We supply complete feed axes to a large machine-tool manufacturer, who reopens our prices every year. We need a flange-mounted AC servo motor with built-in position feedback, to drive ball screws, pulleys and gearboxes directly. It runs without a fan beside cutting machines, in coolant spray and air up to 40 °C, and oil may splash on the shaft from the machine's side. One fitter must be able to lift it, and to change the feedback unit with the motor still on the machine. Position and turn count must be known at switch-on.

The maker is a motor builder with its own press, winding and machine shops. It cannot hire more hand winders, and its casting supplier takes nothing deeper than 60 mm.

| Item | Target or limit |
|---|---|
| Volume | 10,000 a year |
| Price to us | €600 at most |
| Power | 5 kW at 2000 rpm, 3000 rpm at most |
| Torque | 23.9 Nm continuous, 71.6 Nm peak |
| Amplifier | 200 V three-phase, 28 A continuous, 90 A peak; 5 V and 3.6 V battery lines |
| Rotor inertia | 75 to 110 kg cm² |
| Load at shaft tip | 2058 N across, 980 N along |
| Bearing life | 20,000 h at 2000 rpm, 1100 N across the tip |
| Room | 220 mm behind the mounting face, 195 mm wide, 170 mm above the axis before the cable plugs go on |
| Mass | 25 kg at most |
| Protection | IP67, except at the shaft |
| Feedback | absolute, 18 bits a turn |
| Machine face | spigot 114.3 0/-0.025 mm, 3 mm high; four M12 on a 200 mm circle at 45° |
| Shaft end | 35 +0.010/0 mm over 75 mm, tip 79 mm before the mounting face; keyway 10 × 5 × 55 mm; M8 end thread |
| Cable plugs | MIL-DTL-5015, 32-17 power, 28-16 signal |

# The design

**1. What the shaft load does inside**

The bearings' centres lie 18 and 132 mm behind the flange face, so 2058 N at the tip acts 97 mm ahead of a 114 mm span. The front bearing carries 2058 × 211 / 114 = 3.8 kN and the rear one 1.75 kN. The peak torque of 71.6 Nm must pass from the stator iron through the housing to four M12 bolts, with everything hot.

**2. A short, fat rotor**

Torque grows with diameter squared times length, and inertia with a further diameter squared. I take a rotor 110 mm over the magnets and 84 mm long.

- At 90 mm across, the iron would have to be 84 × (110/90)² = 125 mm long. The motor would reach 239 mm behind the face, past the 220 allowed, and inertia would fall to about 65 kg cm².
- At 120 mm, inertia rises to about 110 kg cm², with nothing in hand.
- Ferrite magnets give about a third of the flux, so the iron alone would be some 250 mm long.

So the magnets are neodymium, in the heat-resistant N42UH grade: 4 mm thick in the middle and crowned. A 0.4 mm aramid band holds them and leaves 0.6 mm of air.

**3. Coils that nobody winds by hand**

A distributed winding has long, crossing end turns that often need shaping by hand. I put one coil on each of twelve teeth, against eight poles, and a needle winder lays the wire through the slot mouths. A 3.2 mm lane between neighbouring coils lets the needle pass. At 68 turns of 1.0 mm wire, copper fills half of each coil's room.

Twelve teeth and eight poles cog every 15°. The magnets therefore stand in two rows 7.5° apart, which cancels the main ripple for 3% of the torque. All rotor sheets are alike; the rear pack is turned over on the same rods to give the offset.

The 24 wire ends are tied and soldered to pins on the bobbins, and one heavy-copper ring board connects all the pins.

**4. Matching the amplifier**

The gap field is about 1.2 × 4 / (4 + 1.05 × 1.15) = 0.92 T warm (slot mouths add 0.15 mm), or 2.1 mWb a pole. With four coils in parallel a phase and a winding factor of 0.837, that gives 1.0 Nm/A: 24 A for rated torque. The line voltage generated at 3000 rpm is 184 V. More turns would save current but overrun the 200 V supply.

The price aim decides the sheet. At 0.5 mm each stack takes 168 sheets; 0.35 mm would lose less heat but needs 240.

**5. A housing in three pieces**

A one-piece cast housing would be far deeper than the supplier's 60 mm. I use an extruded 6063 frame, 117 mm long, between two die-cast A380 brackets, drawn together by four M8 × 140 bolts. Cast iron would add about 4.7 kg to what one fitter must lift.

The 166 mm stator in a 5 mm wall makes frame and flange 176 mm square. The frame's corners are recessed to 57.5 mm from the centre planes, which leaves about 4 mm round an M12 cap screw's head. Each bracket's register is turned to the frame's bore at its end, and both bores are finished in one holding, so the bearings line up to about 3 minutes of arc, with 0.12 and 0.07 mm of play at worst; C3 bearings take up to 10.

**6. Holding the stator when hot**

Aluminium outgrows steel, so a light press fit would let go. The frame is shrunk on with 0.22 mm of interference and loosens only at about 136 °C. At 110 °C 0.05 mm is left: 21 MPa in a 5 mm wall presses with 1.3 MPa on 43,800 mm², which at a friction of 0.1 holds about 460 Nm. The loosest tolerances still hold about 140 Nm. No key is needed. At the front joint the bolts' 24 kN holds 24,000 × 0.1 × 0.085 = 204 Nm.

**7. Bearings and shaft**

- **Front:** a 6208. At 1100 N it carries 2.04 kN, and with a 32 kN rating lasts (32/2.04)³ × 10⁶ / 120,000 = 32,000 h. A 6207 comes out just under 20,000 h.
- **Rear:** a 6206, free to slide and preloaded by a wave washer as the shaft grows.
- **Seats:** steel sleeves pressed into both brackets, since a bare aluminium seat would open when hot.
- **Thrust:** a shoulder and a circlip hold the front inner ring. A keeper plate with three M4 screws clamps the outer ring. An inward 980 N puts 327 N on each screw.
- **Shaft:** C45. Nominal bending stress is greatest at the step behind the 35 mm end: 2058 × 75 / 4209 = 37 MPa. Even a notch factor of 4 makes that 148, and C45 bears about 200 without end.

**8. Feedback that comes off on the machine**

A code disc on the motor shaft itself would need no coupling, but it could not be changed without setting the optics again on site. The encoder therefore has its own spindle in two 6800 bearings and follows through an Oldham coupling, whose sprung jaws take out backlash.

Under the plastic cover, two M4 screws hold the encoder's base, so the cover comes off without moving it. A small magnet in the spindle's end is there for two latches and a controller, not in the model yet, to count turns on the battery line.

**9. Leads and water**

Three 4 mm² leads run from the ring board round the coil ends, up through a rubber-bushed slot in the frame and the hollow pedestal, to the power receptacle. The earth lead has its own screw in the frame. Six signal wires lie in a loop behind the encoder board, long enough to plug in with the cover held beside the motor.

O-rings close both frame ends, the encoder base's seat and its rim inside the cover. Gaskets lie under the pedestal and both receptacles. The shaft seal's lip faces the machine's oil. Its NBR is good to about 100 °C, which the bearing beside it may reach, so it must change to FKM.

**10. Making it, 10,000 a year**

- **Brackets, pedestal, encoder base:** die-cast with draft and cored holes, at most 40 mm deep of the 60 allowed. Each bracket's bearing seat and register are turned in one holding.
- **Frame:** sawn from extrusion; both registers and the stator's seat bored in one holding.
- **Sheets:** slots, bore and outline in one press stroke, so they run true.
- **Bobbins, wedges, slider, cover:** injection-moulded PBT-GF30.
- **Shaft:** turned, knurled for the core, hardened under the seal, ground.
- **Bought:** magnets, bearings, seal, receptacles, encoder chips, fasteners.

**11. Assembly and service**

1. Bond the stator sheets; fit liners, bobbins and pins; wind; fit wedges and the ring board.
2. Shrink on the frame, feed the leads up and impregnate.
3. Press the core on the shaft; glue, band and magnetise the magnets; balance by drilling the two end rings.
4. Press a steel sleeve into each bracket. Slip the keeper on the shaft, press on both bearings, fit the circlip and the coupling's first hub, and clamp the rotor into the front bracket.
5. Lower the wound frame over the rotor; add the wave washer, rear bracket and bolts, then the oil seal.
6. Fit the earth lead, pedestal and power receptacle.
7. Fit the finished encoder, plug it in, close the cover and store the rotor's angle.

To change the encoder: four M5 screws, the plug, two M4 screws; then the rotor's angle is stored again.

**12. Check against the brief**

| Target | Verdict |
|---|---|
| Volume | Tooling suits it; line rate to be tested |
| Price | Not costed: parts and hours must be priced against €600 before release; served by 0.5 mm sheet, extruded frame, machine winding and standard bearings |
| 5 kW, 23.9 Nm | 24 A of 28 by calculation; winding estimated at 125 °C, to be tested |
| 71.6 Nm peak | About 78 A of 90 with the magnets at their hottest; what saturation adds is to be tested |
| 3000 rpm | 184 V warm; about 198 V cold, where the amplifier must weaken the field; the buyer has yet to say if it can, or the coils need fewer turns; to be tested |
| Inertia | Met: core 65, magnets 17, end rings 5, shaft and rest 7, about 94 kg cm² (75 to 110) |
| Shaft load | Shaft (148 of 200 MPa) and front bearing (3.8 of about 18 kN static) hold by calculation; keeper's bending to be tested |
| Bearing life | Fatigue life met; grease life at 90 to 100 °C to be tested |
| Room | Met: 198.2 of 220 behind the face, 176.2 of 195 wide, 154.3 of 170 above the axis with cap |
| Mass | Met: about 18.4 of 25 kg by calculation; first motor to be weighed |
| IP67 | To be tested |
| 18 bits | Sensor resolves it; accuracy to be tested; turn count not shown until its chips are drawn in |
| Machine face, shaft end, plugs | Met as drawn: spigot 114.275 to 114.300, shaft 35.000 to 35.010 over 75 mm, the rest at the brief's sizes |
| Encoder change on the machine | Met for access; afterwards the rotor's angle must be stored again with the shaft free to turn, and the axis homed |

Weak spots still open: at the full 2058 N the front bearing lasts only about 5,000 h at 2000 rpm; the buyer must be asked how often that load comes. The encoder stands metal to metal on a bracket near 100 °C, and its plug is rated at 105 °C: it needs a hotter-rated plug or a heat barrier under its base. The sleeves' bores allow for closing in when pressed; this must be measured on the first brackets.

design.py (build123d, millimetres) builds the pieces and their assembly, and ends with product, the parts list, where each made piece names the folder of its shop programs. Its other words: bodies: what moves as one, the first standing still; joins: how the copies of a body hold; joints: a tree, each at 0 in the pose drawn; cables: drawn only; order: each copy with the way it comes from, and how far; show: about six seconds of the product at work; stands: false if it is held, hung or bolted down; mounted: what a wall, door or bench holds; carries: the load of its use; yearly: how many are made in a year; spec: the ratings, loads, sizes and flows of such a product; drives: what moves each axis; tools: tool points with their payload; tolerances: datums, sizes and fits that matter, by piece. Part 1 of 3:

FILE: design.py
"""AC servo motor, 5 kW at 2000 rpm, 200 V class, with oil seal and 18-bit absolute encoder."""
import math

from build123d import *


# Pieces on the motor's axis are drawn along z, which runs back from the flange face; y is up.
SIDE = 176
AXIS_HEIGHT = SIDE / 2
STOCK = 0.5  # on cast faces that are machined
CAST_R = 0.8  # at the roots of cast ribs and bosses
LEAD_IN = 0.5

# Frame: an extruded section with recessed corners
FRAME_FRONT, FRAME_REAR = 20, 137
FRAME_LENGTH = FRAME_REAR - FRAME_FRONT
RECESS_AT, RECESS_R, LUG_R = 57.5, 14, 2.5
SIDE_GROOVES, SIDE_GROOVE_W = (28, 36), 4
TOP_GROOVES, TOP_GROOVE_W = (34.5, 41.5, 48.5), 3.5  # the same underneath
GROOVE_DEPTH = 2.5
BOLT_AT, BOLT_HOLE = (79, 47), 9  # four M8 bolts, one in every second lug
DOWEL_AT, DOWEL_D, DOWEL_LENGTH, DOWEL_OUT, DOWEL_FIT, DOWEL_HOLE = (47, 79), 6, 12, 3, 0.02, 6.3  # clocks each bracket
SPARE_HOLE, EXTRUDED_BORE = 5.7, 162  # the other lugs and the bore as extruded
STATOR_OD, SHRINK_FIT = 166, 0.22  # the frame goes on at 180 C, and outgrows the fit only at 136 C
FRAME_BORE, FRONT_REGISTER, REGISTER_H = STATOR_OD - SHRINK_FIT, 164, 3.5
REGISTER_BAND = [-0.015, 0.015]  # brackets and frame are turned to one size: the shrink fit opens the frame's ends to 0.06 of play in front and 0.03 behind
CORD, CORD_DEPTH, CORD_WIDTH = 2, 1.5, 2.7  # O-rings, squeezed by a quarter
PAD_DEPTH, PAD_R = 0.3, 3.5  # machined seat of the pedestal
LEAD_SLOT, LEAD_SLOT_AT, LEAD_D, LEAD_EXITS, BUSH_DEPTH = (32, 9), 124.5, 3.2, (-10, 0, 10), 2.5  # way of the phase leads
EARTH_AT = (20.5, 8)  # from the power receptacle's axis

# Front bracket. Machine face: 114.3 0/-0.025 spigot, four M12 bolts on a 200 circle
FLANGE_T, FLANGE_CORNER_D, FLANGE_DRAFT, FLANGE_BLEND, FLANGE_EDGE_R = 14.5, 226, 1.3, 1.5, 0.8
MOUNT_PCD, MOUNT_HOLE = 200, 13.5
SPIGOT_D, SPIGOT_H = 114.29, 3
FRONT_WEB, FRONT_HUB_D, FRONT_WELL = 5, 94, 6
FLANGE_WALL, POCKET_RING_D, MOUNT_BOSS, BOLT_BOSS = 2.5, 163, 21, 14  # round the flange's pockets
LUG_CORE_AT, LUG_CORE_D, LUG_FLOOR = (69.5, 48), 4.5, 16
FRONT_RIBS, FRONT_RIB_T, FRONT_RIB_TOP = 6, 3.5, 17
SEAL_AT, SEAL, SEAL_LIP_D = -1, (40, 62, 7), 56
FRONT_BEARING_AT, FRONT_BEARING, FRONT_SEAT_D, FRONT_RELIEF_D = 9, (40, 80, 18), 84, 71  # 6208
SLEEVE_FIT = 0.09  # each bearing sits in a steel sleeve, which is still tight in its hub at 125 C
SLEEVE_CLOSURE = (0.07, 0.03)  # pressing narrows a sleeve's bore by this much, at the hub's stiff floor and at its mouth
FRONT_SLEEVE = (80.01, FRONT_SEAT_D + SLEEVE_FIT, 17.5)  # bore once pressed in, outside, length
KEEPER_AT = FRONT_BEARING_AT + FRONT_BEARING[2]
KEEPER_OD, KEEPER_ID, KEEPER_T, KEEPER_PCD, KEEPER_NIP = 107, 71, 4, 94, 0.2  # it clamps a bearing that is 0.12 under width, too
KEEPER_SCREWS, KEEPER_START = 3, 90
SEALING_RING, SPOT_FACE_D = (4.2, 8, 1), 9  # under the keeper's screws

# Rear bracket; z from its face on the frame
PLATE_T, PLATE_EDGE_R, SEAT_H, SEAM = 5, 1.5, 8, 0.6
OCTAGON, OCTAGON_FLAT, OCTAGON_R = 112, 72, 4  # encoder seat, encoder base and cover
REAR_BEARING_AT, REAR_BEARING, REAR_SEAT_D, REAR_HUB_D = 124, (30, 62, 16), 66, 76  # 6206
REAR_SLEEVE = (62.02, REAR_SEAT_D + SLEEVE_FIT, 19)
WAVE = (61.6, 52.3, 0.7, 2.8)  # outside, inside, sheet, working height (5.5 free)
REAR_HUB_END = REAR_BEARING_AT - 0.5 - FRAME_REAR
WAVE_SEAT = REAR_BEARING_AT + REAR_BEARING[2] + WAVE[3] - FRAME_REAR
PILOT_D, PILOT_H, PILOT_PLAY = 51, 2, 0.08  # centres the encoder
SEAT_RING_D = 92
PIN_AT, PIN_D, PIN_LENGTH, PIN_OUT = (0, -41), 4, 8, 3.5  # clocks the encoder
BASE_HOLES, BASE_BOSS_D, BASE_BOSS_END = ((41, 0), (-41, 0)), 9, -1  # the encoder's own two M4 screws, under its cover
COVER_PCD, COVER_START = 121, 39
COVER_THREAD, COVER_DRILL, COVER_BOSS_END = 7.2, 8.5, -2  # blind, because they lie outside the O-ring

# Stator: twelve teeth, each with its own coil
STACK_FRONT, SHEET, SHEETS = 35, 0.5, 168  # stacks are built to length within half a sheet, whatever the count
STACK = SHEET * SHEETS
STACK_REAR = STACK_FRONT + STACK
TEETH = 12
HALF_PITCH = 180 / TEETH
STATOR_BORE, TOOTH_W = 112, 15
SLOT_FLOOR, SHOE_ROOT, SHOE_TIP, SHOE_W = 72.5, 58.5, 56, 24.6
GUIDE_R, NEEDLE_LANE = 1.2, 3.2  # the winding needle passes between two coils
LINER, LINER_GAP, LINER_R, CUFF = 0.25, 0.02, 0.3, 2.5  # one film lines a whole slot, and stands out of both ends of the stack by its cuff
WEDGE_W, WEDGE_T = 10, 0.9
BOBBIN_CAP, BOBBIN_CHEEK, BOBBIN_H, BOBBIN_DRAFT, CHEEK_W = 3.5, 1.6, 11.5, 0.55, (22, 26)
PEG_D, PEG_H, PEG_AT = 1.3, 3.5, SLOT_FLOOR + BOBBIN_CHEEK / 2  # the pegs enter the connection ring before the pins do
COIL_PINS, COIL_PIN_D, COIL_PIN_L, COIL_PIN_DEPTH = ((74.4, 5), (74.4, -5)), 1.2, 9.5, 4
PIN_POST_D, PIN_POST_H, FOOT_D, FOOT_H, FOOT_HOLE = 3.4, 8.5, 1.9, 3, 2
WIRE_D, COIL_END, COIL_BEND_R = 1, 7, 1.5
BOARD_T = 1.6
RING_AT, RING_OD, RING_ID = STACK_REAR + BOBBIN_H, 159, 115
RING_NOTCH, RING_NOTCH_AT = 16, 72  # the leads trail out through it while the frame is shrunk on
COIL_PIN_HOLE, PEG_HOLE, TERMINAL_HOLE = 1.5, 1.6, 2
TERMINAL_ANGLES, TERMINAL_R, TERMINAL_DROP, TERMINAL_REACH, TERMINAL_SPLAY = (120, 30, 60), 76, 4.5, 4.5, 12  # U, V, W

# Rotor: eight poles in two rows
POLES, SKEW = 8, 7.5
CORE_D, CORE_BORE, PIP = 102, 45, (1.6, 0.9)
STACKING_PCD, STACKING_HOLE = 72, 6
MAGNET_T, MAGNET_W, CROWN_R, BAND_T = 4, 37, 31.5, 0.4
CROWN_CENTRE = CORE_D / 2 + MAGNET_T - CROWN_R
BALANCE_D, BALANCE_T = 104, 3

SHAFT_D, SHAFT_OUT, SHAFT_USABLE = 35.005, 79, 75
KEYWAY, KEYWAY_FROM_END, END_THREAD, END_DRILL = (55, 10, 5), 5, 20, 25
JOURNAL_FIT, SPINDLE_FIT, KNURL_FIT = 0.01, 0.004, 0.08  # k5 journals on shaft and encoder spindle; the knurl stands over the core's bore
COLLAR_D, REAR_SHOULDER_D = 50, 37
CIRCLIP = (37.5, 1.85, 1.75)  # DIN 471 for 40: groove diameter, groove width, ring thickness

# Oldham coupling
HUB_AT, HUB_BORE, HUB_FIT, HUB_BOSS, HUB_SPAN, HUB_ARM, HUB_T = 141, 9, 0.02, 15, 29, 6, 6
SLIDER_D, SLIDER_WALL, SLIDER_FLOAT, SLIDER_DRAFT = 34, 2, 0.5, 0.6
JAW_AT, JAW_W, JAW_T, JAW_H, JAW_GAP, SLIT = 11.5, 7, 1.3, 6, 0.25, (1.6, 7.6)
BEAD_AT, BEAD_H, SLIDER_NIP = 4.6, 0.7, 0.1  # each jaw is a leaf that presses its bead on the arm with about 14 N: no backlash
GUARD_D, GUARD_ARC = 25, 110  # ribs between the jaws, on which an arm lands if it is out of line
SLIDER_AT = HUB_AT + HUB_T + SLIDER_FLOAT + SLIDER_WALL / 2
SPINDLE_AT = 2 * SLIDER_AT - HUB_AT - HUB_T

# Encoder base; z from its face on the rear bracket
BASE_AT, BASE_T = FRAME_REAR + SEAT_H, 7
BASE_FLOOR, DOME_D, DOME_H, TOWER_D = 3.5, 42, 13, 26
RIM_D, RIM_H, RIM_GROOVE_D, RIM_GROOVE_AT = 105.3, 5.5, 102.6, 1.3
SPINDLE_BEARING, SPINDLE_RING_D, SPACER_L, TOWER_BORE, TOWER_LIP_D = (10, 19, 5), 12.9, 6, 19.02, 17  # 6800
SPINDLE_BEARINGS_AT = (158.5, 158.5 + SPINDLE_BEARING[2] + SPACER_L)
TOWER_SEAT = SPINDLE_BEARINGS_AT[1] + SPINDLE_BEARING[2] - BASE_AT
TOWER_H = TOWER_SEAT + 1.5
DISC_AT, DISC_D, DISC_BORE, DISC_T, TABLE_D, TABLE_T = 179, 60, 12, 1, 22, 2
TURN_MAGNET, MAGNET_POCKET, TURN_MAGNET_DEPTH = (6, 2.5), 6.1, 2  # in the spindle's end, for the turn counter
TRACK_Y, MASK_GAP, MASK_T, SENSOR = -25, 0.3, 0.5, (7, 7, 1.6)
BOARD_AT, BOARD_D, BOARD_NOTCH = DISC_AT + DISC_T + MASK_GAP + MASK_T + SENSOR[2], 88, 10
POST_PCD, POST_D, POST_THREAD, POST_DRILL, M3_HOLE = 78, 7, 6.5, 8.5, 3.2
LAMP_BOARD_AT, LAMP_BOARD, LAMP_BOARD_Y, LAMP_POSTS = 165, (34, 18), -27, ((-12, -24), (12, -24))
LAMP_WIRES, WIRE_HOLE, LAMP_PITCH, LAMP_HOLE = ((-2, -33), (2, -33)), 0.85, 2.54, 0.9
SOCKET_Y, SOCKET, SOCKET_WAYS, SOCKET_PITCH, SOCKET_HOLE = 33, (14, 7.6, 4.8), 6, 2, 0.75  # JST PH, side entry

# Encoder cover; z from its rim
COVER_AT, COVER_END = BASE_AT + BASE_T, 198
COVER_H = COVER_END - COVER_AT
COVER_WALL, COVER_FLANGE, CUP_D, CUP_END_D, CUP_EDGE_R = 3, 9.5, 105, 102.5, 1.2
COVER_BLEND = 0.7
COVER_BORE = 105.7
GATE_WELL_D, GATE_WELL_DEPTH = 10, 0.4  # keeps the sprue's scar under the label
EAR_T, EAR_R, M5_HOLE = 2, 6.2, 5.5
EAR_SLEEVE = (5.3, 7, EAR_T)  # takes the screw's load off the plastic
BLOCK_W, BLOCK_TOP, BLOCK_ROOT, BLOCK_FRONT = 52, 80, 40, -5.5
BLOCK_HOLE_D, BLOCK_HOLE_Y = 5, 63
INSERT_D, INSERT_L = 5, 8

# Receptacles to MIL-DTL-5015: base, screw pitch, thread, barrel height, rear body, screw holes
POWER = (57.2, 44.45, 50.8, 31, 47.5, 4.39)  # shell 32, thread 2-18, insert 32-17
SIGNAL = (50.8, 39.7, 44.45, 28.5, 41, 3.73)  # shell 28, thread 1 3/4-18, insert 28-16
SIGNAL_SCREW = (3.5, 12, 0.6)  # diameter, length, pitch
POWER_AT, SIGNAL_AT = 104.5, 172
RECEPTACLE_T, RECEPTACLE_BACK, CUP_BACK, CONTACT_COLLAR, THREAD_PITCH = 3.2, 6, 11, 2, 25.4 / 18
POWER_PINS = ((11, 0), (-11, 0), (0, 11), (0, -11))  # U, V, W, earth
CAP_WALL, CAP_TOP, POWER_CAP, SIGNAL_CAP = 0.7, 1, (55.5, 21.5, 0.5), (51, 21, 2.5)
GASKET_T, GASKET_SET, M4_HOLE = 1, 0.8, 4.5  # free and clamped thickness

# Power pedestal; z up from its foot, y forward from the receptacle's axis
PEDESTAL_TOP, PEDESTAL_WALL, PEDESTAL_R, PEDESTAL_HOLE = 121, 3.5, 2.5, 48
PAD_AT = SIDE / 2 - PAD_DEPTH
PEDESTAL_H = PEDESTAL_TOP - PAD_AT
PEDESTAL_EDGE_R, PEDESTAL_BEAD, PEDESTAL_BEAD_H = 1.5, 0.5, 1.6
PEDESTAL_RIM, REBATE_R = 1, 4.5  # the rim stands on the bare pad: it earths the pedestal and limits the gasket's squeeze
PEDESTAL_FOOT, PEDESTAL_HEAD = (60, 69, 4.5), (58, 63, 2.5)  # width, length, middle

# Labels, left blank: width, height, place
LABEL_T = 0.2
RATING_PLATE, APPROVAL_LABEL, WARNING_LABEL, SERIES_LABEL = (40, 34, 72), (55, 18, 32), (29, 24, -4), (21, 18, -35)

ON_BASE = (Align.CENTER, Align.CENTER, Align.MIN)
HANGING = (Align.CENTER, Align.CENTER, Align.MAX)


def slope(degrees):
    return math.tan(math.radians(degrees))


def polar(radius, degrees):
    return radius * math.cos(math.radians(degrees)), radius * math.sin(math.radians(degrees))


def turned_by(point, degrees):
    return polar(math.hypot(*point), math.degrees(math.atan2(point[1], point[0])) + degrees)


def circle_of(diameter, count, start):
    return [polar(diameter / 2, start + 360 * k / count) for k in range(count)]


def square_of(pitch):
    return [(x * pitch / 2, y * pitch / 2) for x, y in ((1, 1), (-1, 1), (-1, -1), (1, -1))]


BOLTS = [turned_by(BOLT_AT, 90 * k) for k in range(4)]
SPARES = [turned_by(DOWEL_AT, 90 * k) for k in range(4)]
MOUNTS = circle_of(MOUNT_PCD, 4, 45)
KEEPER_HOLES = circle_of(KEEPER_PCD, KEEPER_SCREWS, KEEPER_START)
COVER_HOLES = circle_of(COVER_PCD, 4, COVER_START)
POSTS = circle_of(POST_PCD, 4, 45)
TOOTH_ANGLES = [HALF_PITCH * (1 + 2 * k) for k in range(TEETH)]
SIGNAL_PINS = [*circle_of(28, 12, 15), *circle_of(15, 7, 90), (0, 0)]  # the insert's 20 pins, on two plain circles
SOCKET_PINS = [(k - (SOCKET_WAYS - 1) / 2) * SOCKET_PITCH for k in range(SOCKET_WAYS)]
PAD_TAPS = [(x, POWER_AT - y) for x, y in [*square_of(POWER[1]), EARTH_AT]]
SLOT_ANGLES = [angle + HALF_PITCH for angle in TOOTH_ANGLES]
TERMINALS = [polar(TERMINAL_R, angle) for angle in TERMINAL_ANGLES]
TERMINAL_WAYS = [angle + math.copysign(90 - TERMINAL_SPLAY, 90 - angle) for angle in TERMINAL_ANGLES]  # each barrel points round the coil ends toward the top


def outline(points, plane=Plane.XY):
    """A closed sketch through (x, y) points; a third number rounds that corner."""
    turning = sum(a[0] * b[1] - b[0] * a[1] for a, b in zip(points, [*points[1:], points[0]]))
    with BuildSketch(plane) as sketch:
        Polygon(*[p[:2] for p in (points if turning > 0 else points[::-1])], align=None)
        for x, y, radius in (p for p in points if len(p) == 3):
            fillet(sketch.vertices().sort_by_distance((x, y, 0))[0], radius)
    return sketch.sketch


def section(*points):
    """Half of a round piece, as (radius, z) points."""
    return outline(points, Plane.XZ)


def frame_outline(z):
    half = SIDE / 2
    corner = [(half, RECESS_AT, LUG_R), (RECESS_AT, RECESS_AT, RECESS_R), (RECESS_AT, half, LUG_R)]
    return outline([(*turned_by(p[:2], 90 * k), p[2]) for k in range(4) for p in corner], Plane.XY.offset(z))


def octagon(z, inset=0):
    far, near = OCTAGON / 2 - inset, OCTAGON_FLAT / 2 - inset * slope(22.5)
    return outline([(*turned_by(p, 90 * k), max(OCTAGON_R - inset, 1)) for k in range(4) for p in ((far, near), (near, far))], Plane.XY.offset(z))


def drilled(places, diameter, z0, z1):
    """Plain round holes along z."""
    with BuildPart() as holes:
        with Locations(*[(x, y, min(z0, z1)) for x, y in places]):
            Cylinder(diameter / 2, abs(z1 - z0), align=ON_BASE)
    return holes.part


def tapered(places, diameter, z0, z1, lean):
    """Round bosses or core pins, of that diameter at their free end z1 and wider toward z0."""
    root = diameter / 2 + abs(z1 - z0) * slope(lean)
    with BuildPart() as pins:
        with Locations(*[(x, y, min(z0, z1)) for x, y in places]):
            Cone(*((root, diameter / 2) if z1 > z0 else (diameter / 2, root)), abs(z1 - z0), align=ON_BASE)
    return pins.part


def ribs(count, start, r0, r1, z0, z1, thickness, lean):
    """Radial ribs, of that thickness at their free edge z1."""
    root = thickness / 2 + abs(z1 - z0) * slope(lean)
    with BuildPart() as rib:
        extrude(outline([(-root, z0), (root, z0), (thickness / 2, z1), (-thickness / 2, z1)], Plane.YZ.offset(r0)), r1 - r0, dir=(1, 0, 0))
    with BuildPart() as star:
        with PolarLocations(0, count, start):
            add(rib.part)
    return star.part


# ---------------------------------------------------------------- housing

# Turned contours as (radius, z), from the axis outward
FRONT_SEAL_BORE = [(SEAL_LIP_D / 2, SEAL_AT + SEAL[2]), (SEAL[1] / 2, SEAL_AT + SEAL[2]), (SEAL[1] / 2, SEAL_AT + 1), (SEAL[1] / 2 + 0.4, SEAL_AT)]
FRONT_SPIGOT = [(SPIGOT_D / 2 - LEAD_IN, -SPIGOT_H), (SPIGOT_D / 2, LEAD_IN - SPIGOT_H), (SPIGOT_D / 2, 0)]
FRONT_HUB_END = KEEPER_AT - KEEPER_NIP
FRONT_BEARING_BORE = [(SEAL_LIP_D / 2, FRONT_BEARING_AT), (FRONT_SEAT_D / 2, FRONT_BEARING_AT), (FRONT_SEAT_D / 2, FRONT_HUB_END - LEAD_IN), (FRONT_SEAT_D / 2 + LEAD_IN, FRONT_HUB_END)]
FRONT_REGISTER_R = FRONT_REGISTER / 2
FRONT_REGISTER_CUT = [(FRONT_REGISTER_R - LEAD_IN, FRAME_FRONT + REGISTER_H), (FRONT_REGISTER_R, FRAME_FRONT + REGISTER_H - LEAD_IN), (FRONT_REGISTER_R, FRAME_FRONT)]


def flange_pockets():
    """Core the flange from the machine face: round each mounting hole, deeper between the lugs, and with pins in the lugs."""
    lug, inside = BOLT_AT[1], SIDE - 2 * FLANGE_WALL
    with BuildPart() as pockets:
        for band, mode, floor in ((2 * lug + BOLT_BOSS, Mode.SUBTRACT, FLANGE_T - 3), (2 * lug - BOLT_BOSS, Mode.INTERSECT, LUG_FLOOR)):
            with BuildSketch(Plane.XY.offset(-STOCK)) as pocket:
                Rectangle(inside, inside)
                Circle(POCKET_RING_D / 2, mode=Mode.SUBTRACT)
                add(Rectangle(SIDE, band, mode=Mode.PRIVATE) + Rectangle(band, SIDE, mode=Mode.PRIVATE), mode=mode)
                with PolarLocations(MOUNT_PCD / 2 + MOUNT_BOSS, 4, 45):
                    SlotCenterToCenter(2 * MOUNT_BOSS, MOUNT_BOSS, mode=Mode.SUBTRACT)
                fillet(pocket.vertices(), 1.6)
            extrude(amount=floor + STOCK, taper=2.8)
            fillet(pockets.edges().group_by(Axis.Z)[-1], 0.6)
        add(tapered([turned_by((LUG_CORE_AT[0], hand * LUG_CORE_AT[1]), 90 * k) for k in range(4) for hand in (1, -1)], LUG_CORE_D, -STOCK, LUG_FLOOR, 2.4))
        add(tapered(SPARES, DOWEL_D, -STOCK, FRAME_FRONT - DOWEL_OUT - 3, 2.7))
        add(tapered(KEEPER_HOLES, 2.8, FRONT_WELL, LUG_FLOOR, 3))
    return pockets.part


def corner_recesses():
    """The frame's recessed corners, carried on to the flange and blended into it."""
    half, wall, floor = SIDE / 2, RECESS_AT - (FLANGE_T + STOCK) * slope(FLANGE_DRAFT), Plane.XY.offset(FLANGE_T)
    with BuildPart() as recess:
        extrude(outline([(half + 8, wall - 10), (half - 2, wall, 4), (wall, wall, RECESS_R), (wall, half - 2, 4), (wall - 10, half + 8), (half + 8, half + 8)], floor), FRAME_FRONT)
        draft(recess.faces().filter_by(Plane.XY, reverse=True), floor, -FLANGE_DRAFT)
        fillet(recess.edges().group_by(Axis.Z)[0], FLANGE_BLEND)
    with BuildPart() as recesses:
        with PolarLocations(0, 4):
            add(recess.part)
    return recesses.part


def front_bracket_casting():
    hub, register, spigot, seal = FRONT_HUB_D / 2, FRONT_REGISTER_R, SPIGOT_D / 2, SEAL[1] / 2
    hub_top, register_top, hub_foot = FRONT_HUB_END + STOCK, FRAME_FRONT + REGISTER_H + STOCK, FRONT_WELL + FRONT_WEB - 0.5
    with BuildPart() as casting:
        with BuildSketch(Plane.XY.offset(-STOCK)) as flange:
            Rectangle(SIDE, SIDE)
            Circle(FLANGE_CORNER_D / 2, mode=Mode.INTERSECT)
            fillet(flange.vertices(), 3)
        extrude(amount=FRAME_FRONT + 2 * STOCK, taper=FLANGE_DRAFT)
        add(corner_recesses(), mode=Mode.SUBTRACT)
        fillet(casting.edges(Select.NEW).filter_by_position(Axis.Z, FLANGE_T - 0.1, FLANGE_T + 0.1), FLANGE_EDGE_R)
        revolve(section((0, -SPIGOT_H - STOCK), (spigot + STOCK, -SPIGOT_H - STOCK), (spigot + 0.8, -STOCK), (spigot + 0.8, FRAME_FRONT + STOCK), (register + 0.8, FRAME_FRONT + STOCK),
                        (register + STOCK, register_top), (hub + 0.1, register_top), (hub, hub_top), (0, hub_top)))
        # room for the coil ends, with ribs and the keeper's bosses
        revolve(section((hub, hub_top), (hub + 0.7, hub_foot, 2), (spigot - 3, hub_foot, 3), (spigot + 2.5, FRONT_WEB, 3), (register - 3.3, FRONT_WEB, 2), (register - 2.4, hub_top)), mode=Mode.SUBTRACT)
        add(ribs(FRONT_RIBS, KEEPER_START, hub - 1, register - 1, FRONT_WEB - 1, FRONT_RIB_TOP, FRONT_RIB_T, 3))
        fillet(casting.edges(Select.NEW), CAST_R)
        add(tapered(KEEPER_HOLES, 10, FRONT_WELL, hub_top, 2.5))
        # well inside the spigot, and the cored bore
        revolve(section((seal + 3.2, -4), (seal + 4.2, FRONT_WELL, 1.5), (spigot - 5.5, FRONT_WELL, 1.5), (spigot - 4.5, -4)), mode=Mode.SUBTRACT)
        bore, lip, relief = FRONT_SEAT_D / 2 - 0.3, SEAL_LIP_D / 2 - STOCK, FRONT_BEARING_AT - 0.7
        revolve(section((0, -4), (seal + 3.5, -4), (seal + 3.5, SEAL_AT - STOCK), (seal - 0.3, SEAL_AT - STOCK), (seal - 0.8, SEAL_AT + SEAL[2] - STOCK), (lip, SEAL_AT + SEAL[2] - STOCK),
                        (lip + 0.2, relief), (FRONT_RELIEF_D / 2 - 0.1, relief), (FRONT_RELIEF_D / 2, FRONT_BEARING_AT + STOCK), (bore - 0.7, FRONT_BEARING_AT + STOCK), (bore, hub_top), (0, hub_top)), mode=Mode.SUBTRACT)
        add(flange_pockets(), mode=Mode.SUBTRACT)
        add(tapered(KEEPER_HOLES, 2.8, hub_top, LUG_FLOOR, 3), mode=Mode.SUBTRACT)
        add(tapered(MOUNTS, MOUNT_HOLE - 2, FLANGE_T, -STOCK, 2.5), mode=Mode.SUBTRACT)
        add(tapered(BOLTS, 4.6, FRAME_FRONT + STOCK, -STOCK, 2.2), mode=Mode.SUBTRACT)
    return casting.part


def make_front_bracket():
    with BuildPart() as bracket:
        add(front_bracket_casting())
        revolve(section((0, -5), (SIDE, -5), (SIDE, 0), *FRONT_SPIGOT[::-1], (FRONT_HUB_D / 2, -SPIGOT_H), (FRONT_HUB_D / 2, SEAL_AT), *FRONT_SEAL_BORE[::-1], *FRONT_BEARING_BORE,
                        (FRONT_REGISTER_R - 10, FRONT_HUB_END), (FRONT_REGISTER_R - 10, FRAME_FRONT + REGISTER_H), *FRONT_REGISTER_CUT, (SIDE, FRAME_FRONT), (SIDE, 30), (0, 30)), mode=Mode.SUBTRACT)
        add(drilled(MOUNTS, MOUNT_HOLE, -1, FRAME_FRONT), mode=Mode.SUBTRACT)
        add(drilled(BOLTS, 8, -1, FRAME_FRONT), mode=Mode.SUBTRACT)  # M8
        add(drilled(KEEPER_HOLES, M4_HOLE, 0, KEEPER_AT), mode=Mode.SUBTRACT)
        add(drilled(KEEPER_HOLES, SPOT_FACE_D, 0, FRONT_WELL + SEALING_RING[2]), mode=Mode.SUBTRACT)
        add(drilled([DOWEL_AT], DOWEL_HOLE, FRAME_FRONT - DOWEL_OUT - 0.5, FRAME_FRONT), mode=Mode.SUBTRACT)
    return bracket.part


FRAME_FRONT_BORE = [(FRONT_REGISTER / 2 + CORD_WIDTH, 0), (FRONT_REGISTER / 2 + CORD_WIDTH, CORD_DEPTH), (FRONT_REGISTER / 2 + 0.3, CORD_DEPTH), (FRONT_REGISTER / 2, CORD_DEPTH + 0.3)]
FRAME_REAR_BORE = [(FRONT_REGISTER / 2, STACK_FRONT - FRAME_FRONT), (FRAME_BORE / 2, STACK_FRONT - FRAME_FRONT), (FRAME_BORE / 2, FRAME_LENGTH - CORD_DEPTH - 0.3),
                   (FRAME_BORE / 2 + 0.3, FRAME_LENGTH - CORD_DEPTH), (STATOR_OD / 2 + CORD_WIDTH, FRAME_LENGTH - CORD_DEPTH), (STATOR_OD / 2 + CORD_WIDTH, FRAME_LENGTH)]
PAD = (PEDESTAL_FOOT[0] + 1.5, PEDESTAL_FOOT[1] + 1.5)
DOWEL_DEPTH = DOWEL_LENGTH - DOWEL_OUT


def frame_section(bore):
    with BuildSketch() as profile:
        add(frame_outline(0))
        with Locations(*[(x * SIDE / 2, y * at) for x in (1, -1) for y in (1, -1) for at in SIDE_GROOVES]):
            RectangleRounded(2 * GROOVE_DEPTH, SIDE_GROOVE_W, 0.8, mode=Mode.SUBTRACT)
        with Locations(*[(x * at, y * SIDE / 2) for x in (1, -1) for y in (1, -1) for at in TOP_GROOVES]):
            RectangleRounded(TOP_GROOVE_W, 2 * GROOVE_DEPTH, 0.8, mode=Mode.SUBTRACT)
        Circle(bore / 2, mode=Mode.SUBTRACT)
        with Locations(*BOLTS):
            Circle(BOLT_HOLE / 2, mode=Mode.SUBTRACT)
        with Locations(*SPARES):
            Circle(SPARE_HOLE / 2, mode=Mode.SUBTRACT)
    return profile.sketch


def make_frame():
    top = Plane((0, SIDE / 2, -FRAME_FRONT), x_dir=(1, 0, 0), z_dir=(0, -1, 0))  # its y is the distance from the flange face
    with BuildPart() as frame:
        extrude(frame_section(EXTRUDED_BORE), FRAME_LENGTH)
        revolve(section((0, 0), *FRAME_FRONT_BORE, *FRAME_REAR_BORE, (0, FRAME_LENGTH)), mode=Mode.SUBTRACT)
        with BuildSketch(top):
            with Locations((0, POWER_AT - PEDESTAL_FOOT[2])):
                RectangleRounded(*PAD, PAD_R)
        extrude(amount=PAD_DEPTH, mode=Mode.SUBTRACT)
        with BuildSketch(top):
            with Locations((0, LEAD_SLOT_AT)):
                SlotOverall(*LEAD_SLOT)
            with Locations(*PAD_TAPS):
                Circle(2)  # M4
        extrude(amount=12, mode=Mode.SUBTRACT)
        add(drilled([DOWEL_AT], DOWEL_D - DOWEL_FIT, 0, DOWEL_DEPTH), mode=Mode.SUBTRACT)
        add(drilled([DOWEL_AT], DOWEL_D - DOWEL_FIT, FRAME_LENGTH - DOWEL_DEPTH, FRAME_LENGTH), mode=Mode.SUBTRACT)
    return frame.part


REAR_REGISTER_R = FRAME_BORE / 2
REAR_REGISTER_CUT = [(REAR_REGISTER_R - LEAD_IN, -REGISTER_H), (REAR_REGISTER_R, LEAD_IN - REGISTER_H), (REAR_REGISTER_R, 0)]
REAR_BEARING_BORE = [(PILOT_D / 2, WAVE_SEAT), (REAR_SEAT_D / 2, WAVE_SEAT), (REAR_SEAT_D / 2, REAR_HUB_END + LEAD_IN), (REAR_SEAT_D / 2 + LEAD_IN, REAR_HUB_END)]
SEAT_GROOVE_R = SEAT_RING_D / 2 + CORD / 2  # middle of the O-ring's groove


def rear_bracket_casting():
    hub, register, hub_end = REAR_HUB_D / 2, REAR_REGISTER_R, REAR_HUB_END - STOCK
    with BuildPart() as casting:
        extrude(frame_outline(-STOCK), PLATE_T + STOCK, taper=2.5)
        fillet(casting.edges().group_by(Axis.Z)[-1], PLATE_EDGE_R)
        extrude(octagon(PLATE_T), SEAT_H + STOCK - PLATE_T, taper=3)
        # register, hollow, hub and ribs
        revolve(section((register + 0.8, -STOCK), (register + STOCK, -REGISTER_H - STOCK), (register - 2.2, -REGISTER_H - STOCK), (register - 2.7, -STOCK)))
        revolve(section((0, -STOCK), (register - 2.7, -STOCK), (register - 2.9, 1, 1), (OCTAGON / 2 - 1, 1, 2), (OCTAGON / 2 - 4, SEAT_H - 4.5, 2), (0, SEAT_H - 4.5)), mode=Mode.SUBTRACT)
        revolve(section((0, hub_end), (hub, hub_end), (hub + 0.7, SEAT_H - 4.5, 1.5), (hub + 3, SEAT_H - 4.5), (hub + 3, SEAT_H - 4), (0, SEAT_H - 4)))
        add(ribs(6, 0, hub - 1, register - 1, SEAT_H - 4, 0.2, 3, 6))
        add(tapered(COVER_HOLES, 10, SEAT_H - 4, COVER_BOSS_END, 6))
        fillet(casting.edges(Select.NEW), CAST_R)
        add(tapered(BASE_HOLES, BASE_BOSS_D, SEAT_H - 4, BASE_BOSS_END, 6))
        add(tapered(BASE_HOLES, 2.6, SEAT_H + STOCK, BASE_BOSS_END + 2, 2.5), mode=Mode.SUBTRACT)
        add(tapered(COVER_HOLES, 2.8, SEAT_H + STOCK, SEAT_H - COVER_THREAD, 3.5), mode=Mode.SUBTRACT)
        bore, lip = REAR_SEAT_D / 2 - 0.3, PILOT_D / 2 - 0.3
        revolve(section((0, hub_end), (bore, hub_end), (bore - 0.75, WAVE_SEAT - STOCK), (lip, WAVE_SEAT - STOCK), (lip - 0.35, SEAT_H + STOCK), (0, SEAT_H + STOCK)), mode=Mode.SUBTRACT)
    return casting.part


def make_rear_bracket():
    with BuildPart() as bracket:
        add(rear_bracket_casting())
        revolve(section((0, -20), (SIDE, -20), (SIDE, 0), *REAR_REGISTER_CUT[::-1], (REAR_REGISTER_R - 10, -REGISTER_H), (REAR_REGISTER_R - 10, REAR_HUB_END), *REAR_BEARING_BORE[::-1],
                        (PILOT_D / 2, SEAT_H - 0.3), (PILOT_D / 2 + 0.3, SEAT_H), (SIDE, SEAT_H), (SIDE, 10), (0, 10)), mode=Mode.SUBTRACT)
        chamfer(bracket.faces().filter_by(Plane.XY).filter_by_position(Axis.Z, -0.1, 0.1).sort_by(SortBy.AREA)[-1].outer_wire().edges(), SEAM)
        with BuildSketch(Plane.XY.offset(SEAT_H)):
            Circle(SEAT_GROOVE_R + CORD_WIDTH / 2)
            Circle(SEAT_GROOVE_R - CORD_WIDTH / 2, mode=Mode.SUBTRACT)
        extrude(amount=-CORD_DEPTH, mode=Mode.SUBTRACT)
        add(drilled(BOLTS, BOLT_HOLE, -1, SEAT_H), mode=Mode.SUBTRACT)
        add(drilled(COVER_HOLES, 5, SEAT_H - COVER_THREAD, SEAT_H), mode=Mode.SUBTRACT)  # M5
        add(drilled(COVER_HOLES, 4.2, SEAT_H - COVER_DRILL, SEAT_H), mode=Mode.SUBTRACT)
        add(drilled(BASE_HOLES, 4, BASE_BOSS_END, SEAT_H), mode=Mode.SUBTRACT)  # M4
        add(drilled([PIN_AT], PIN_D, 0, SEAT_H), mode=Mode.SUBTRACT)
        add(drilled([DOWEL_AT], DOWEL_HOLE, 0, DOWEL_OUT + 0.5), mode=Mode.SUBTRACT)
    return bracket.part


def sleeve(bore, outside, length, lead_in, closure=(0, 0)):
    """z = 0 goes into its seat first; the bore has its lead-in at the other end."""
    floor, mouth = ((bore + allowance) / 2 for allowance in closure)
    with BuildPart() as part:
        revolve(section((floor, 0), (outside / 2 - lead_in, 0), (outside / 2, lead_in), (outside / 2, length), (mouth + lead_in, length), (mouth, length - lead_in)))
    return part.part


# Both sleeves are bored wider by their closure, so that each bore is straight and to size in its hub, and its bearing slides in
def make_front_sleeve():
    return sleeve(*FRONT_SLEEVE, LEAD_IN, SLEEVE_CLOSURE)


def make_rear_sleeve():
    return sleeve(*REAR_SLEEVE, LEAD_IN, SLEEVE_CLOSURE)


def make_bearing_keeper():
    with BuildPart() as keeper:
        with BuildSketch():
            Circle(KEEPER_OD / 2)
            Circle(KEEPER_ID / 2, mode=Mode.SUBTRACT)
            with Locations(*KEEPER_HOLES):
                Circle(2, mode=Mode.SUBTRACT)  # M4
        extrude(amount=KEEPER_T)
    return keeper.part


def pedestal_level(z, inset=0):
    """Width, length and middle of the pedestal at height z."""
    width, length, middle = (a + (b - a) * z / PEDESTAL_H for a, b in zip(PEDESTAL_FOOT, PEDESTAL_HEAD))
    return width - 2 * inset, length - 2 * inset, middle


def pedestal_room(z, boss):
    """The hollow at height z: it goes round the front screws' bosses and stops short of the rear corners."""
    width, length, middle = pedestal_level(z, PEDESTAL_WALL)
    wall, front, rear, screw = width / 2, middle + length / 2, middle - length / 2, POWER[1] / 2
    right = [(screw - boss, rear, 1), (screw - boss, boss - screw, 4), (wall, boss - screw, 1), (wall, screw - boss, 1), (screw - boss, screw - boss, 4),
             (screw - boss, screw + boss, 4), (wall, screw + boss, 1), (wall, front, 1)]
    return outline([*right, *[(-x, y, r) for x, y, r in right[::-1]]], Plane.XY.offset(z))


def pedestal_casting():
    with BuildPart() as casting:
        for z in (-STOCK, PEDESTAL_H + STOCK):
            width, length, middle = pedestal_level(z)
            with BuildSketch(Plane.XY.offset(z)):
                with Locations((0, middle)):
                    RectangleRounded(width, length, PEDESTAL_R)
        loft(ruled=True)
        fillet(casting.edges().group_by(Axis.Z)[-1], PEDESTAL_EDGE_R)
        # a bead round the foot
        width, length, middle = pedestal_level(-STOCK, -PEDESTAL_BEAD)
        with BuildPart() as bead:
            with BuildSketch(Plane.XY.offset(-STOCK)):
                with Locations((0, middle)):
                    RectangleRounded(width, length, PEDESTAL_R + PEDESTAL_BEAD)
            extrude(amount=STOCK + PEDESTAL_BEAD_H, taper=3)
            fillet(bead.edges().group_by(Axis.Z)[-1], 2 * PEDESTAL_BEAD)
        loft([pedestal_room(-STOCK, 4.7), pedestal_room(PEDESTAL_H - PEDESTAL_WALL, 5.7)], ruled=True, mode=Mode.SUBTRACT)
        fillet(casting.edges().filter_by_position(Axis.Z, PEDESTAL_H - PEDESTAL_WALL - 0.1, PEDESTAL_H - PEDESTAL_WALL + 0.1), CAST_R)
        add(tapered([(0, 0)], PEDESTAL_HOLE - 1.4, PEDESTAL_H - PEDESTAL_WALL - 1, PEDESTAL_H + STOCK, 5), mode=Mode.SUBTRACT)
        add(tapered(square_of(POWER[1]), 2.8, -STOCK, PEDESTAL_H / 2, 2.4), mode=Mode.SUBTRACT)
        add(tapered(square_of(POWER[1]), 2.8, PEDESTAL_H + STOCK, PEDESTAL_H / 2, 2.4), mode=Mode.SUBTRACT)
    return casting.part


def make_power_pedestal():
    with BuildPart() as pedestal:
        add(pedestal_casting())
        Box(SIDE, SIDE, PEDESTAL_H, align=ON_BASE, mode=Mode.INTERSECT)
        width, length, middle = pedestal_level(0, PEDESTAL_RIM)
        with BuildSketch():
            with Locations((0, middle)):
                RectangleRounded(width, length, REBATE_R)
        extrude(amount=GASKET_SET, mode=Mode.SUBTRACT)
        add(drilled([(0, 0)], PEDESTAL_HOLE, PEDESTAL_H - PEDESTAL_WALL - 1, PEDESTAL_H), mode=Mode.SUBTRACT)
        add(drilled(square_of(POWER[1]), M4_HOLE, 0, PEDESTAL_H), mode=Mode.SUBTRACT)
    return pedestal.part


def make_pedestal_gasket():  # with a bush that keeps the phase leads off the frame's slot
    width, length, middle = pedestal_level(0, PEDESTAL_RIM + 0.3)
    leads = POWER_AT - LEAD_SLOT_AT
    with BuildPart() as gasket:
        with BuildSketch():
            with Locations((0, middle)):
                RectangleRounded(width, length, REBATE_R - 0.3)
            with Locations((0, 1.5)):
                RectangleRounded(51, 28, 2, mode=Mode.SUBTRACT)  # over the earth lug
            with Locations(*square_of(POWER[1])):
                Circle(M4_HOLE / 2, mode=Mode.SUBTRACT)
        extrude(amount=GASKET_T)
        with BuildSketch():
            with Locations((0, leads)):
                SlotOverall(*LEAD_SLOT)
        extrude(amount=-BUSH_DEPTH, taper=3)
        add(drilled([(x, leads) for x in LEAD_EXITS], LEAD_D, -BUSH_DEPTH, GASKET_T), mode=Mode.SUBTRACT)
    return gasket.part


def receptacle_gasket(shell, screw_hole):
    base, pitch, _, _, body, _ = shell
    with BuildPart() as gasket:
        with BuildSketch():
            RectangleRounded(base, base, 3)
            Circle(body / 2 + 0.25, mode=Mode.SUBTRACT)
            with Locations(*square_of(pitch)):
                Circle(screw_hole / 2, mode=Mode.SUBTRACT)
        extrude(amount=GASKET_T)
    return gasket.part


def make_power_gasket():  # its holes close on the screws' plain shanks, since their threads go through into the frame
    return receptacle_gasket(POWER, 3.6)


def make_signal_gasket():
    return receptacle_gasket(SIGNAL, SIGNAL[5])


def label(width, height, _):
    with BuildPart() as sticker:
        with BuildSketch():
            RectangleRounded(width, height, 1.5)
        extrude(amount=LABEL_T)
    return sticker.part


def make_rating_plate():
    return label(*RATING_PLATE)


def make_approval_label():
    return label(*APPROVAL_LABEL)


def make_warning_label():
    return label(*WARNING_LABEL)


def make_series_label():
    return label(*SERIES_LABEL)


# ---------------------------------------------------------------- stator; bobbin and coil are drawn on a tooth that lies along x, liner and wedge in a slot that does

SHOE_LEAN = math.degrees(math.atan2(SHOE_ROOT - SHOE_TIP, (SHOE_W - TOOTH_W) / 2))


def slot_wall(gap):
    """A slot's wall, that far off the iron: the shoe's tip and root, the floor's corner and middle, and back on the other side."""
    lift = polar(gap, SHOE_LEAN)
    flank = [(SHOE_TIP + lift[0], SHOE_W / 2 + lift[1]), (SHOE_ROOT + gap * slope(45 - SHOE_LEAN / 2), TOOTH_W / 2 + gap), (SLOT_FLOOR - gap, TOOTH_W / 2 + gap)]
    flank = [turned_by(p, -HALF_PITCH) for p in flank]
    return [*flank, ((SLOT_FLOOR - gap) / math.cos(math.radians(HALF_PITCH)), 0), *[(x, -y) for x, y in flank[::-1]]]


def make_stator_lamination():
    x, y = turned_by((STATOR_BORE / 2 - 5, SHOE_W / 2), -HALF_PITCH)
    slot = outline([(x, y), *slot_wall(0), (x, -y)])
    with BuildPart() as lamination:
        with BuildSketch():
            Circle(STATOR_OD / 2)
            Circle(STATOR_BORE / 2, mode=Mode.SUBTRACT)
            with PolarLocations(0, TEETH):
                add(slot, mode=Mode.SUBTRACT)
            with PolarLocations(STATOR_OD / 2, TEETH, HALF_PITCH):
                Circle(GUIDE_R, mode=Mode.SUBTRACT)  # fixtures stack the sheets by these grooves, and clock the core to the frame's dowel
            with PolarLocations(0, TEETH, HALF_PITCH), Locations(*COIL_PINS):
                Rectangle(FOOT_HOLE, FOOT_HOLE, mode=Mode.SUBTRACT)  # for the bobbins' feet; the corners let the varnish in
        extrude(amount=SHEET)
    return lamination.part


LINER_L = STACK + 2 * CUFF


def make_slot_liner():
    back, face = ([wall[0], *[(*p, radius) for p in wall[1:-1]], wall[-1]] for wall, radius in ((slot_wall(LINER_GAP), LINER_R + LINER), (slot_wall(LINER_GAP + LINER), LINER_R)))
    with BuildPart() as liner:
        extrude(outline([*back, *face[::-1]]), LINER_L)
    return liner.part


WEDGE_LEAN = slope(SHOE_LEAN - HALF_PITCH)
WEDGE_TIP, WEDGE_END = slot_wall(2 * LINER_GAP + LINER)[-1], slot_wall(2 * LINER)[3][0]
WEDGE_EDGE = WEDGE_TIP[0] + (WEDGE_W / 2 - WEDGE_TIP[1]) * WEDGE_LEAN


def make_slot_wedge():  # its bar lies on both lips of the liner and shuts the slot; its blade parts the two phases
    back = WEDGE_EDGE + WEDGE_T
    root = WEDGE_T / 2 + (WEDGE_END - back) * slope(BOBBIN_DRAFT)
    half = [WEDGE_TIP, (WEDGE_EDGE, WEDGE_W / 2), (back, WEDGE_W / 2), (back, root, 0.4), (WEDGE_END, WEDGE_T / 2)]
    with BuildPart() as wedge:
        extrude(outline([*half, *[(p[0], -p[1], *p[2:]) for p in half[::-1]]]), LINER_L)
        # both ends lean in, for draft and as lead-ins
        extrude(outline([(0, 0), (back, 0), (WEDGE_END + 1, 1), (WEDGE_END + 1, LINER_L - 1), (back, LINER_L), (0, LINER_L)], Plane.XZ), WEDGE_W, both=True, mode=Mode.INTERSECT)
    return wedge.part


def make_bobbin_half():  # it stands on the stack's end, between the liners' cuffs
    tooth, reach = TOOTH_W / 2, CHEEK_W[0] / 2
    shoe = [(STATOR_BORE / 2 - 5, reach), (SHOE_ROOT - (reach - tooth) * slope(SHOE_LEAN), reach), (SHOE_ROOT, tooth)]
    with BuildPart() as bobbin:
        # two cheeks keep the coil's end
        with BuildSketch():
            add(outline([*shoe, *[(x, -y) for x, y in shoe[::-1]]]))
            Circle(STATOR_BORE / 2 + 0.3, mode=Mode.SUBTRACT)
            with Locations((PEG_AT, 0)):
                Rectangle(BOBBIN_CHEEK, CHEEK_W[1])
        extrude(amount=BOBBIN_H, taper=BOBBIN_DRAFT)
        # the cap over the tooth's end
        extrude(outline([(-tooth, 0), (tooth, 0), (tooth, BOBBIN_CAP, COIL_BEND_R), (-tooth, BOBBIN_CAP, COIL_BEND_R)], Plane.YZ.offset(SHOE_ROOT - 0.5)), SLOT_FLOOR - SHOE_ROOT + 1, dir=(1, 0, 0))
        with BuildSketch():
            with Locations(((SHOE_ROOT + SLOT_FLOOR) / 2, 0)):
                RectangleRounded(SLOT_FLOOR - SHOE_ROOT - 1, TOOTH_W - 2 * BOBBIN_CHEEK, 0.8)
        extrude(amount=BOBBIN_CAP - BOBBIN_CHEEK, taper=1, mode=Mode.SUBTRACT)
        # a post for each pin, with a notch for the wire above it and a foot in the stack below
        for _, y in COIL_PINS:
            extrude(outline([(y - 2, PIN_POST_H), (y + 2, PIN_POST_H), (y + 2.2, BOBBIN_H), (y - 2.2, BOBBIN_H)], Plane.YZ.offset(PEG_AT)), BOBBIN_CHEEK, both=True, mode=Mode.SUBTRACT)
        add(tapered(COIL_PINS, PIN_POST_D, 0, PIN_POST_H, BOBBIN_DRAFT))
        add(drilled(COIL_PINS, COIL_PIN_D, PIN_POST_H - COIL_PIN_DEPTH, PIN_POST_H), mode=Mode.SUBTRACT)
        add(tapered(COIL_PINS, FOOT_D - 0.1, 0, -FOOT_H, 1))
        add(drilled([(PEG_AT, 0)], PEG_D, BOBBIN_H, BOBBIN_H + PEG_H))
        chamfer([*bobbin.edges().group_by(Axis.Z)[0], *bobbin.edges().group_by(Axis.Z)[-1]], 0.3)
    return bobbin.part


def make_coil():  # 68 turns, drawn as their envelope, which they fill to 50%; each end is tied round a pin
    gap = LINER_GAP + LINER + 0.1
    inner, outer, flank, length = SHOE_ROOT + gap, SLOT_FLOOR - gap, TOOTH_W / 2 + gap, STACK + 2 * BOBBIN_CAP
    tie = STACK / 2 + PIN_POST_H + 0.2
    with BuildPart() as coil:
        for x in (inner, outer):
            build = x * slope(HALF_PITCH) - NEEDLE_LANE / 2 / math.cos(math.radians(HALF_PITCH)) - flank
            with BuildSketch(Plane.YZ.offset(x)):
                RectangleRounded(2 * (flank + build), length + 2 * COIL_END, COIL_END + COIL_BEND_R)
        loft(ruled=True)
        with BuildSketch(Plane.YZ.offset(inner)):
            RectangleRounded(2 * flank, length, COIL_BEND_R)
        extrude(amount=outer - inner, mode=Mode.SUBTRACT)
        with BuildSketch(Plane.YZ.offset(COIL_PINS[0][0])):
            with Locations(*[(y, tie + WIRE_D) for _, y in COIL_PINS]):
                Circle(WIRE_D / 2)
        extrude(amount=outer - 1 - COIL_PINS[0][0])
        add(drilled(COIL_PINS, COIL_PIN_D + 2 * WIRE_D, tie, tie + 2 * WIRE_D))
        add(drilled(COIL_PINS, COIL_PIN_D + 0.05, tie, tie + 2 * WIRE_D), mode=Mode.SUBTRACT)
    return coil.part


def make_connection_ring():
    with BuildPart() as board:
        with BuildSketch():
            Circle(RING_OD / 2)
            Circle(RING_ID / 2, mode=Mode.SUBTRACT)
            with Locations((0, RING_NOTCH_AT)):
                RectangleRounded(RING_NOTCH, RING_NOTCH, 2, align=(Align.CENTER, Align.MIN), mode=Mode.SUBTRACT)
            with Locations(*[turned_by(p, angle) for angle in TOOTH_ANGLES for p in COIL_PINS]):
                Circle(COIL_PIN_HOLE / 2, mode=Mode.SUBTRACT)
            with Locations(*[polar(PEG_AT, angle) for angle in TOOTH_ANGLES]):
                Circle(PEG_HOLE / 2, mode=Mode.SUBTRACT)
            with Locations(*TERMINALS):
                Circle(TERMINAL_HOLE / 2, mode=Mode.SUBTRACT)
        extrude(amount=BOARD_T)
    return board.part

# ---------------------------------------------------------------- rotor

CORE_FRONT, CORE_REAR = STACK_FRONT - BALANCE_T, STACK_REAR + BALANCE_T
FRONT_JOURNAL, REAR_JOURNAL, CORE_SEAT, HUB_SEAT = FRONT_BEARING[0] + JOURNAL_FIT, REAR_BEARING[0] + JOURNAL_FIT, CORE_BORE + KNURL_FIT, HUB_BORE + HUB_FIT
SHAFT_STEP, SHAFT_END = SHAFT_USABLE - SHAFT_OUT, HUB_AT + HUB_T
KEYWAY_AT = KEYWAY_FROM_END + KEYWAY[0] / 2 - SHAFT_OUT
SHAFT_FRONT = [(SHAFT_D / 2 - 1, -SHAFT_OUT), (SHAFT_D / 2, 1 - SHAFT_OUT), (SHAFT_D / 2, SHAFT_STEP), (FRONT_JOURNAL / 2 - 1, SHAFT_STEP), (FRONT_JOURNAL / 2, SHAFT_STEP + 2.5),
               (FRONT_JOURNAL / 2, KEEPER_AT), (COLLAR_D / 2, KEEPER_AT)]
SHAFT_REAR = [(HUB_SEAT / 2 - LEAD_IN, SHAFT_END), (HUB_SEAT / 2, SHAFT_END - LEAD_IN), (HUB_SEAT / 2, HUB_AT), (REAR_JOURNAL / 2 - 0.8, HUB_AT), (REAR_JOURNAL / 2, HUB_AT - 0.8),
              (REAR_JOURNAL / 2, REAR_BEARING_AT), (REAR_SHOULDER_D / 2, REAR_BEARING_AT), (REAR_SHOULDER_D / 2, CORE_REAR + 1), (CORE_SEAT / 2 - LEAD_IN, CORE_REAR + 1),
              (CORE_SEAT / 2, CORE_REAR), (CORE_SEAT / 2, CORE_FRONT), (COLLAR_D / 2, CORE_FRONT)]
FRONT_CENTRE, REAR_CENTRE = 10, 3  # 60 degree centres


def make_shaft():
    groove = [(CIRCLIP[0] / 2, FRONT_BEARING_AT - CIRCLIP[1]), (COLLAR_D / 2, FRONT_BEARING_AT - CIRCLIP[1]), (COLLAR_D / 2, FRONT_BEARING_AT), (CIRCLIP[0] / 2, FRONT_BEARING_AT)]
    end_hole = [(0, END_DRILL + 1.2 - SHAFT_OUT), (3.4, END_DRILL - SHAFT_OUT), (3.4, END_THREAD - SHAFT_OUT), (4, END_THREAD - SHAFT_OUT), (4, 1.7 - SHAFT_OUT), (FRONT_CENTRE / 2, -SHAFT_OUT)]  # M8
    with BuildPart() as shaft:
        revolve(section(*end_hole, *SHAFT_FRONT, *SHAFT_REAR[::-1], (REAR_CENTRE / 2, SHAFT_END), (0, SHAFT_END - REAR_CENTRE / 2 / slope(30))))
        revolve(section(*groove), mode=Mode.SUBTRACT)
        with BuildSketch(Plane((0, SHAFT_D / 2 - KEYWAY[2], KEYWAY_AT), x_dir=(0, 0, 1), z_dir=(0, 1, 0))):
            SlotOverall(*KEYWAY[:2])
        extrude(amount=KEYWAY[2], mode=Mode.SUBTRACT)
    return shaft.part


def make_rotor_lamination():
    with BuildPart() as lamination:
        with BuildSketch():
            Circle(CORE_D / 2)
            with PolarLocations(CORE_D / 2, POLES, 180 / POLES):
                Rectangle(2 * PIP[1], PIP[0])  # pips space the magnets
            Circle(CORE_BORE / 2, mode=Mode.SUBTRACT)
            # two rods line up the sheets, and then both packs: the rear pack is turned over, which gives the skew
            with PolarLocations(STACKING_PCD / 2, 2, SKEW / 2):
                Circle(STACKING_HOLE / 2, mode=Mode.SUBTRACT)
        extrude(amount=SHEET)
    return lamination.part


def make_balance_ring():
    with BuildPart() as ring:
        with BuildSketch():
            Circle(BALANCE_D / 2)
            Circle(CORE_BORE / 2, mode=Mode.SUBTRACT)
        extrude(amount=BALANCE_T)
    return ring.part


def make_magnet():
    with BuildPart() as magnet:
        with BuildSketch():
            with Locations((CROWN_CENTRE, 0)):
                Circle(CROWN_R)
            with Locations((CORE_D / 2, 0)):
                Rectangle(4 * MAGNET_T, MAGNET_W, mode=Mode.INTERSECT)
            Circle(CORE_D / 2 + 0.02, mode=Mode.SUBTRACT)
        extrude(amount=STACK / 2)
    return magnet.part


def make_banding():  # yarn stretched from crown to crown
    with BuildPart() as band:
        with BuildSketch():
            for radius, mode in ((CROWN_R + BAND_T, Mode.ADD), (CROWN_R, Mode.SUBTRACT)):
                add(outline([(*p, radius) for p in circle_of(2 * (CROWN_CENTRE + radius / math.cos(math.pi / POLES)), POLES, 0)]), mode=mode)
        extrude(amount=STACK / 2)
    return band.part


# ---------------------------------------------------------------- encoder

def cross_bar():
    """A coupling hub's outline: a boss with two arms along x."""
    with BuildSketch() as bar:
        Circle(HUB_BOSS / 2)
        RectangleRounded(HUB_SPAN, HUB_ARM, 1)
    return bar.sketch


def make_coupling_hub():
    with BuildPart() as hub:
        extrude(cross_bar(), HUB_T)
        fillet([e for e in hub.edges().filter_by(Axis.Z) if abs(abs(e.center().Y) - HUB_ARM / 2) < 0.01 and abs(e.center().X) < HUB_BOSS / 2], 0.4)
        add(drilled([(0, 0)], HUB_BORE, 0, HUB_T), mode=Mode.SUBTRACT)
    return hub.part


SLIDER_FACES = [Location((0, 0, SLIDER_WALL / 2)), Location((0, 0, -SLIDER_WALL / 2), (180, 0, 90))]


def slider_face():
    """What stands on one face of the slider's web: two pairs of jaws for arms along y, and a guard rib on each side."""
    bead, back = (HUB_ARM - SLIDER_NIP) / 2, HUB_ARM / 2 + JAW_GAP + JAW_T
    jaw = [(bead, 0), (back, 0), (back - JAW_H * slope(SLIDER_DRAFT), JAW_H), (bead + 0.4, JAW_H), (bead, BEAD_AT + BEAD_H)]
    with BuildPart() as part:
        for side in (1, -1):
            extrude(outline([(side * x, z) for x, z in jaw], Plane.XZ), SLIDER_D / 2, both=True)
        with BuildSketch():
            with GridLocations(1, 2 * JAW_AT, 1, 2):
                Rectangle(2 * HUB_ARM, JAW_W)
        extrude(amount=JAW_H, taper=SLIDER_DRAFT, mode=Mode.INTERSECT)
        with BuildSketch():
            for middle in (0, 180):
                add(outline([(0, 0), *[polar(SLIDER_D, middle + k * GUARD_ARC / 2) for k in (-1, 0, 1)]]))
            Circle(GUARD_D / 2, mode=Mode.INTERSECT)
            Circle(GUARD_D / 2 - JAW_T, mode=Mode.SUBTRACT)
        extrude(amount=JAW_H, taper=SLIDER_DRAFT)
    return part.part


def slider_slits():
    """Core blades come through the other face's guards and the web, and leave each jaw of this face a bead at its tip."""
    behind = SLIDER_WALL + JAW_H
    with BuildPart() as slits:
        with BuildSketch(Plane.XY.offset(-behind)):
            with GridLocations(HUB_ARM + 2 * (JAW_GAP + behind * slope(SLIDER_DRAFT)) - SLIT[0], 2 * JAW_AT, 2, 2):
                Rectangle(*SLIT)
        extrude(amount=behind + BEAD_AT, taper=SLIDER_DRAFT)
    return slits.part


def make_coupling_slider():  # a web with jaws on both faces, crossed
    face, slits = slider_face(), slider_slits()
    with BuildPart() as slider:
        Cylinder(SLIDER_D / 2, SLIDER_WALL)
        with Locations(*SLIDER_FACES):
            add(face)
            add(slits, mode=Mode.SUBTRACT)
        add(drilled([(0, 0)], HUB_BORE, -SLIDER_WALL, SLIDER_WALL), mode=Mode.SUBTRACT)
    return slider.part


BASE_PILOT_R = (PILOT_D - PILOT_PLAY) / 2
BASE_PILOT_CUT = [(BASE_PILOT_R - 0.3, -PILOT_H), (BASE_PILOT_R, 0.3 - PILOT_H), (BASE_PILOT_R, 0)]
BASE_BORE = [(TOWER_LIP_D / 2, TOWER_H + 1), (TOWER_LIP_D / 2, TOWER_SEAT), (TOWER_BORE / 2, TOWER_SEAT), (TOWER_BORE / 2, DOME_H + 0.3), (TOWER_BORE / 2 + 0.3, DOME_H)]
BASE_RIM_CUT = [(RIM_D / 2 - 0.4, BASE_T + RIM_H), (RIM_D / 2, BASE_T + RIM_H - 0.8), (RIM_D / 2, BASE_T)]
POST_TOP, LAMP_POST_TOP = BOARD_AT - BASE_AT, LAMP_BOARD_AT - BASE_AT
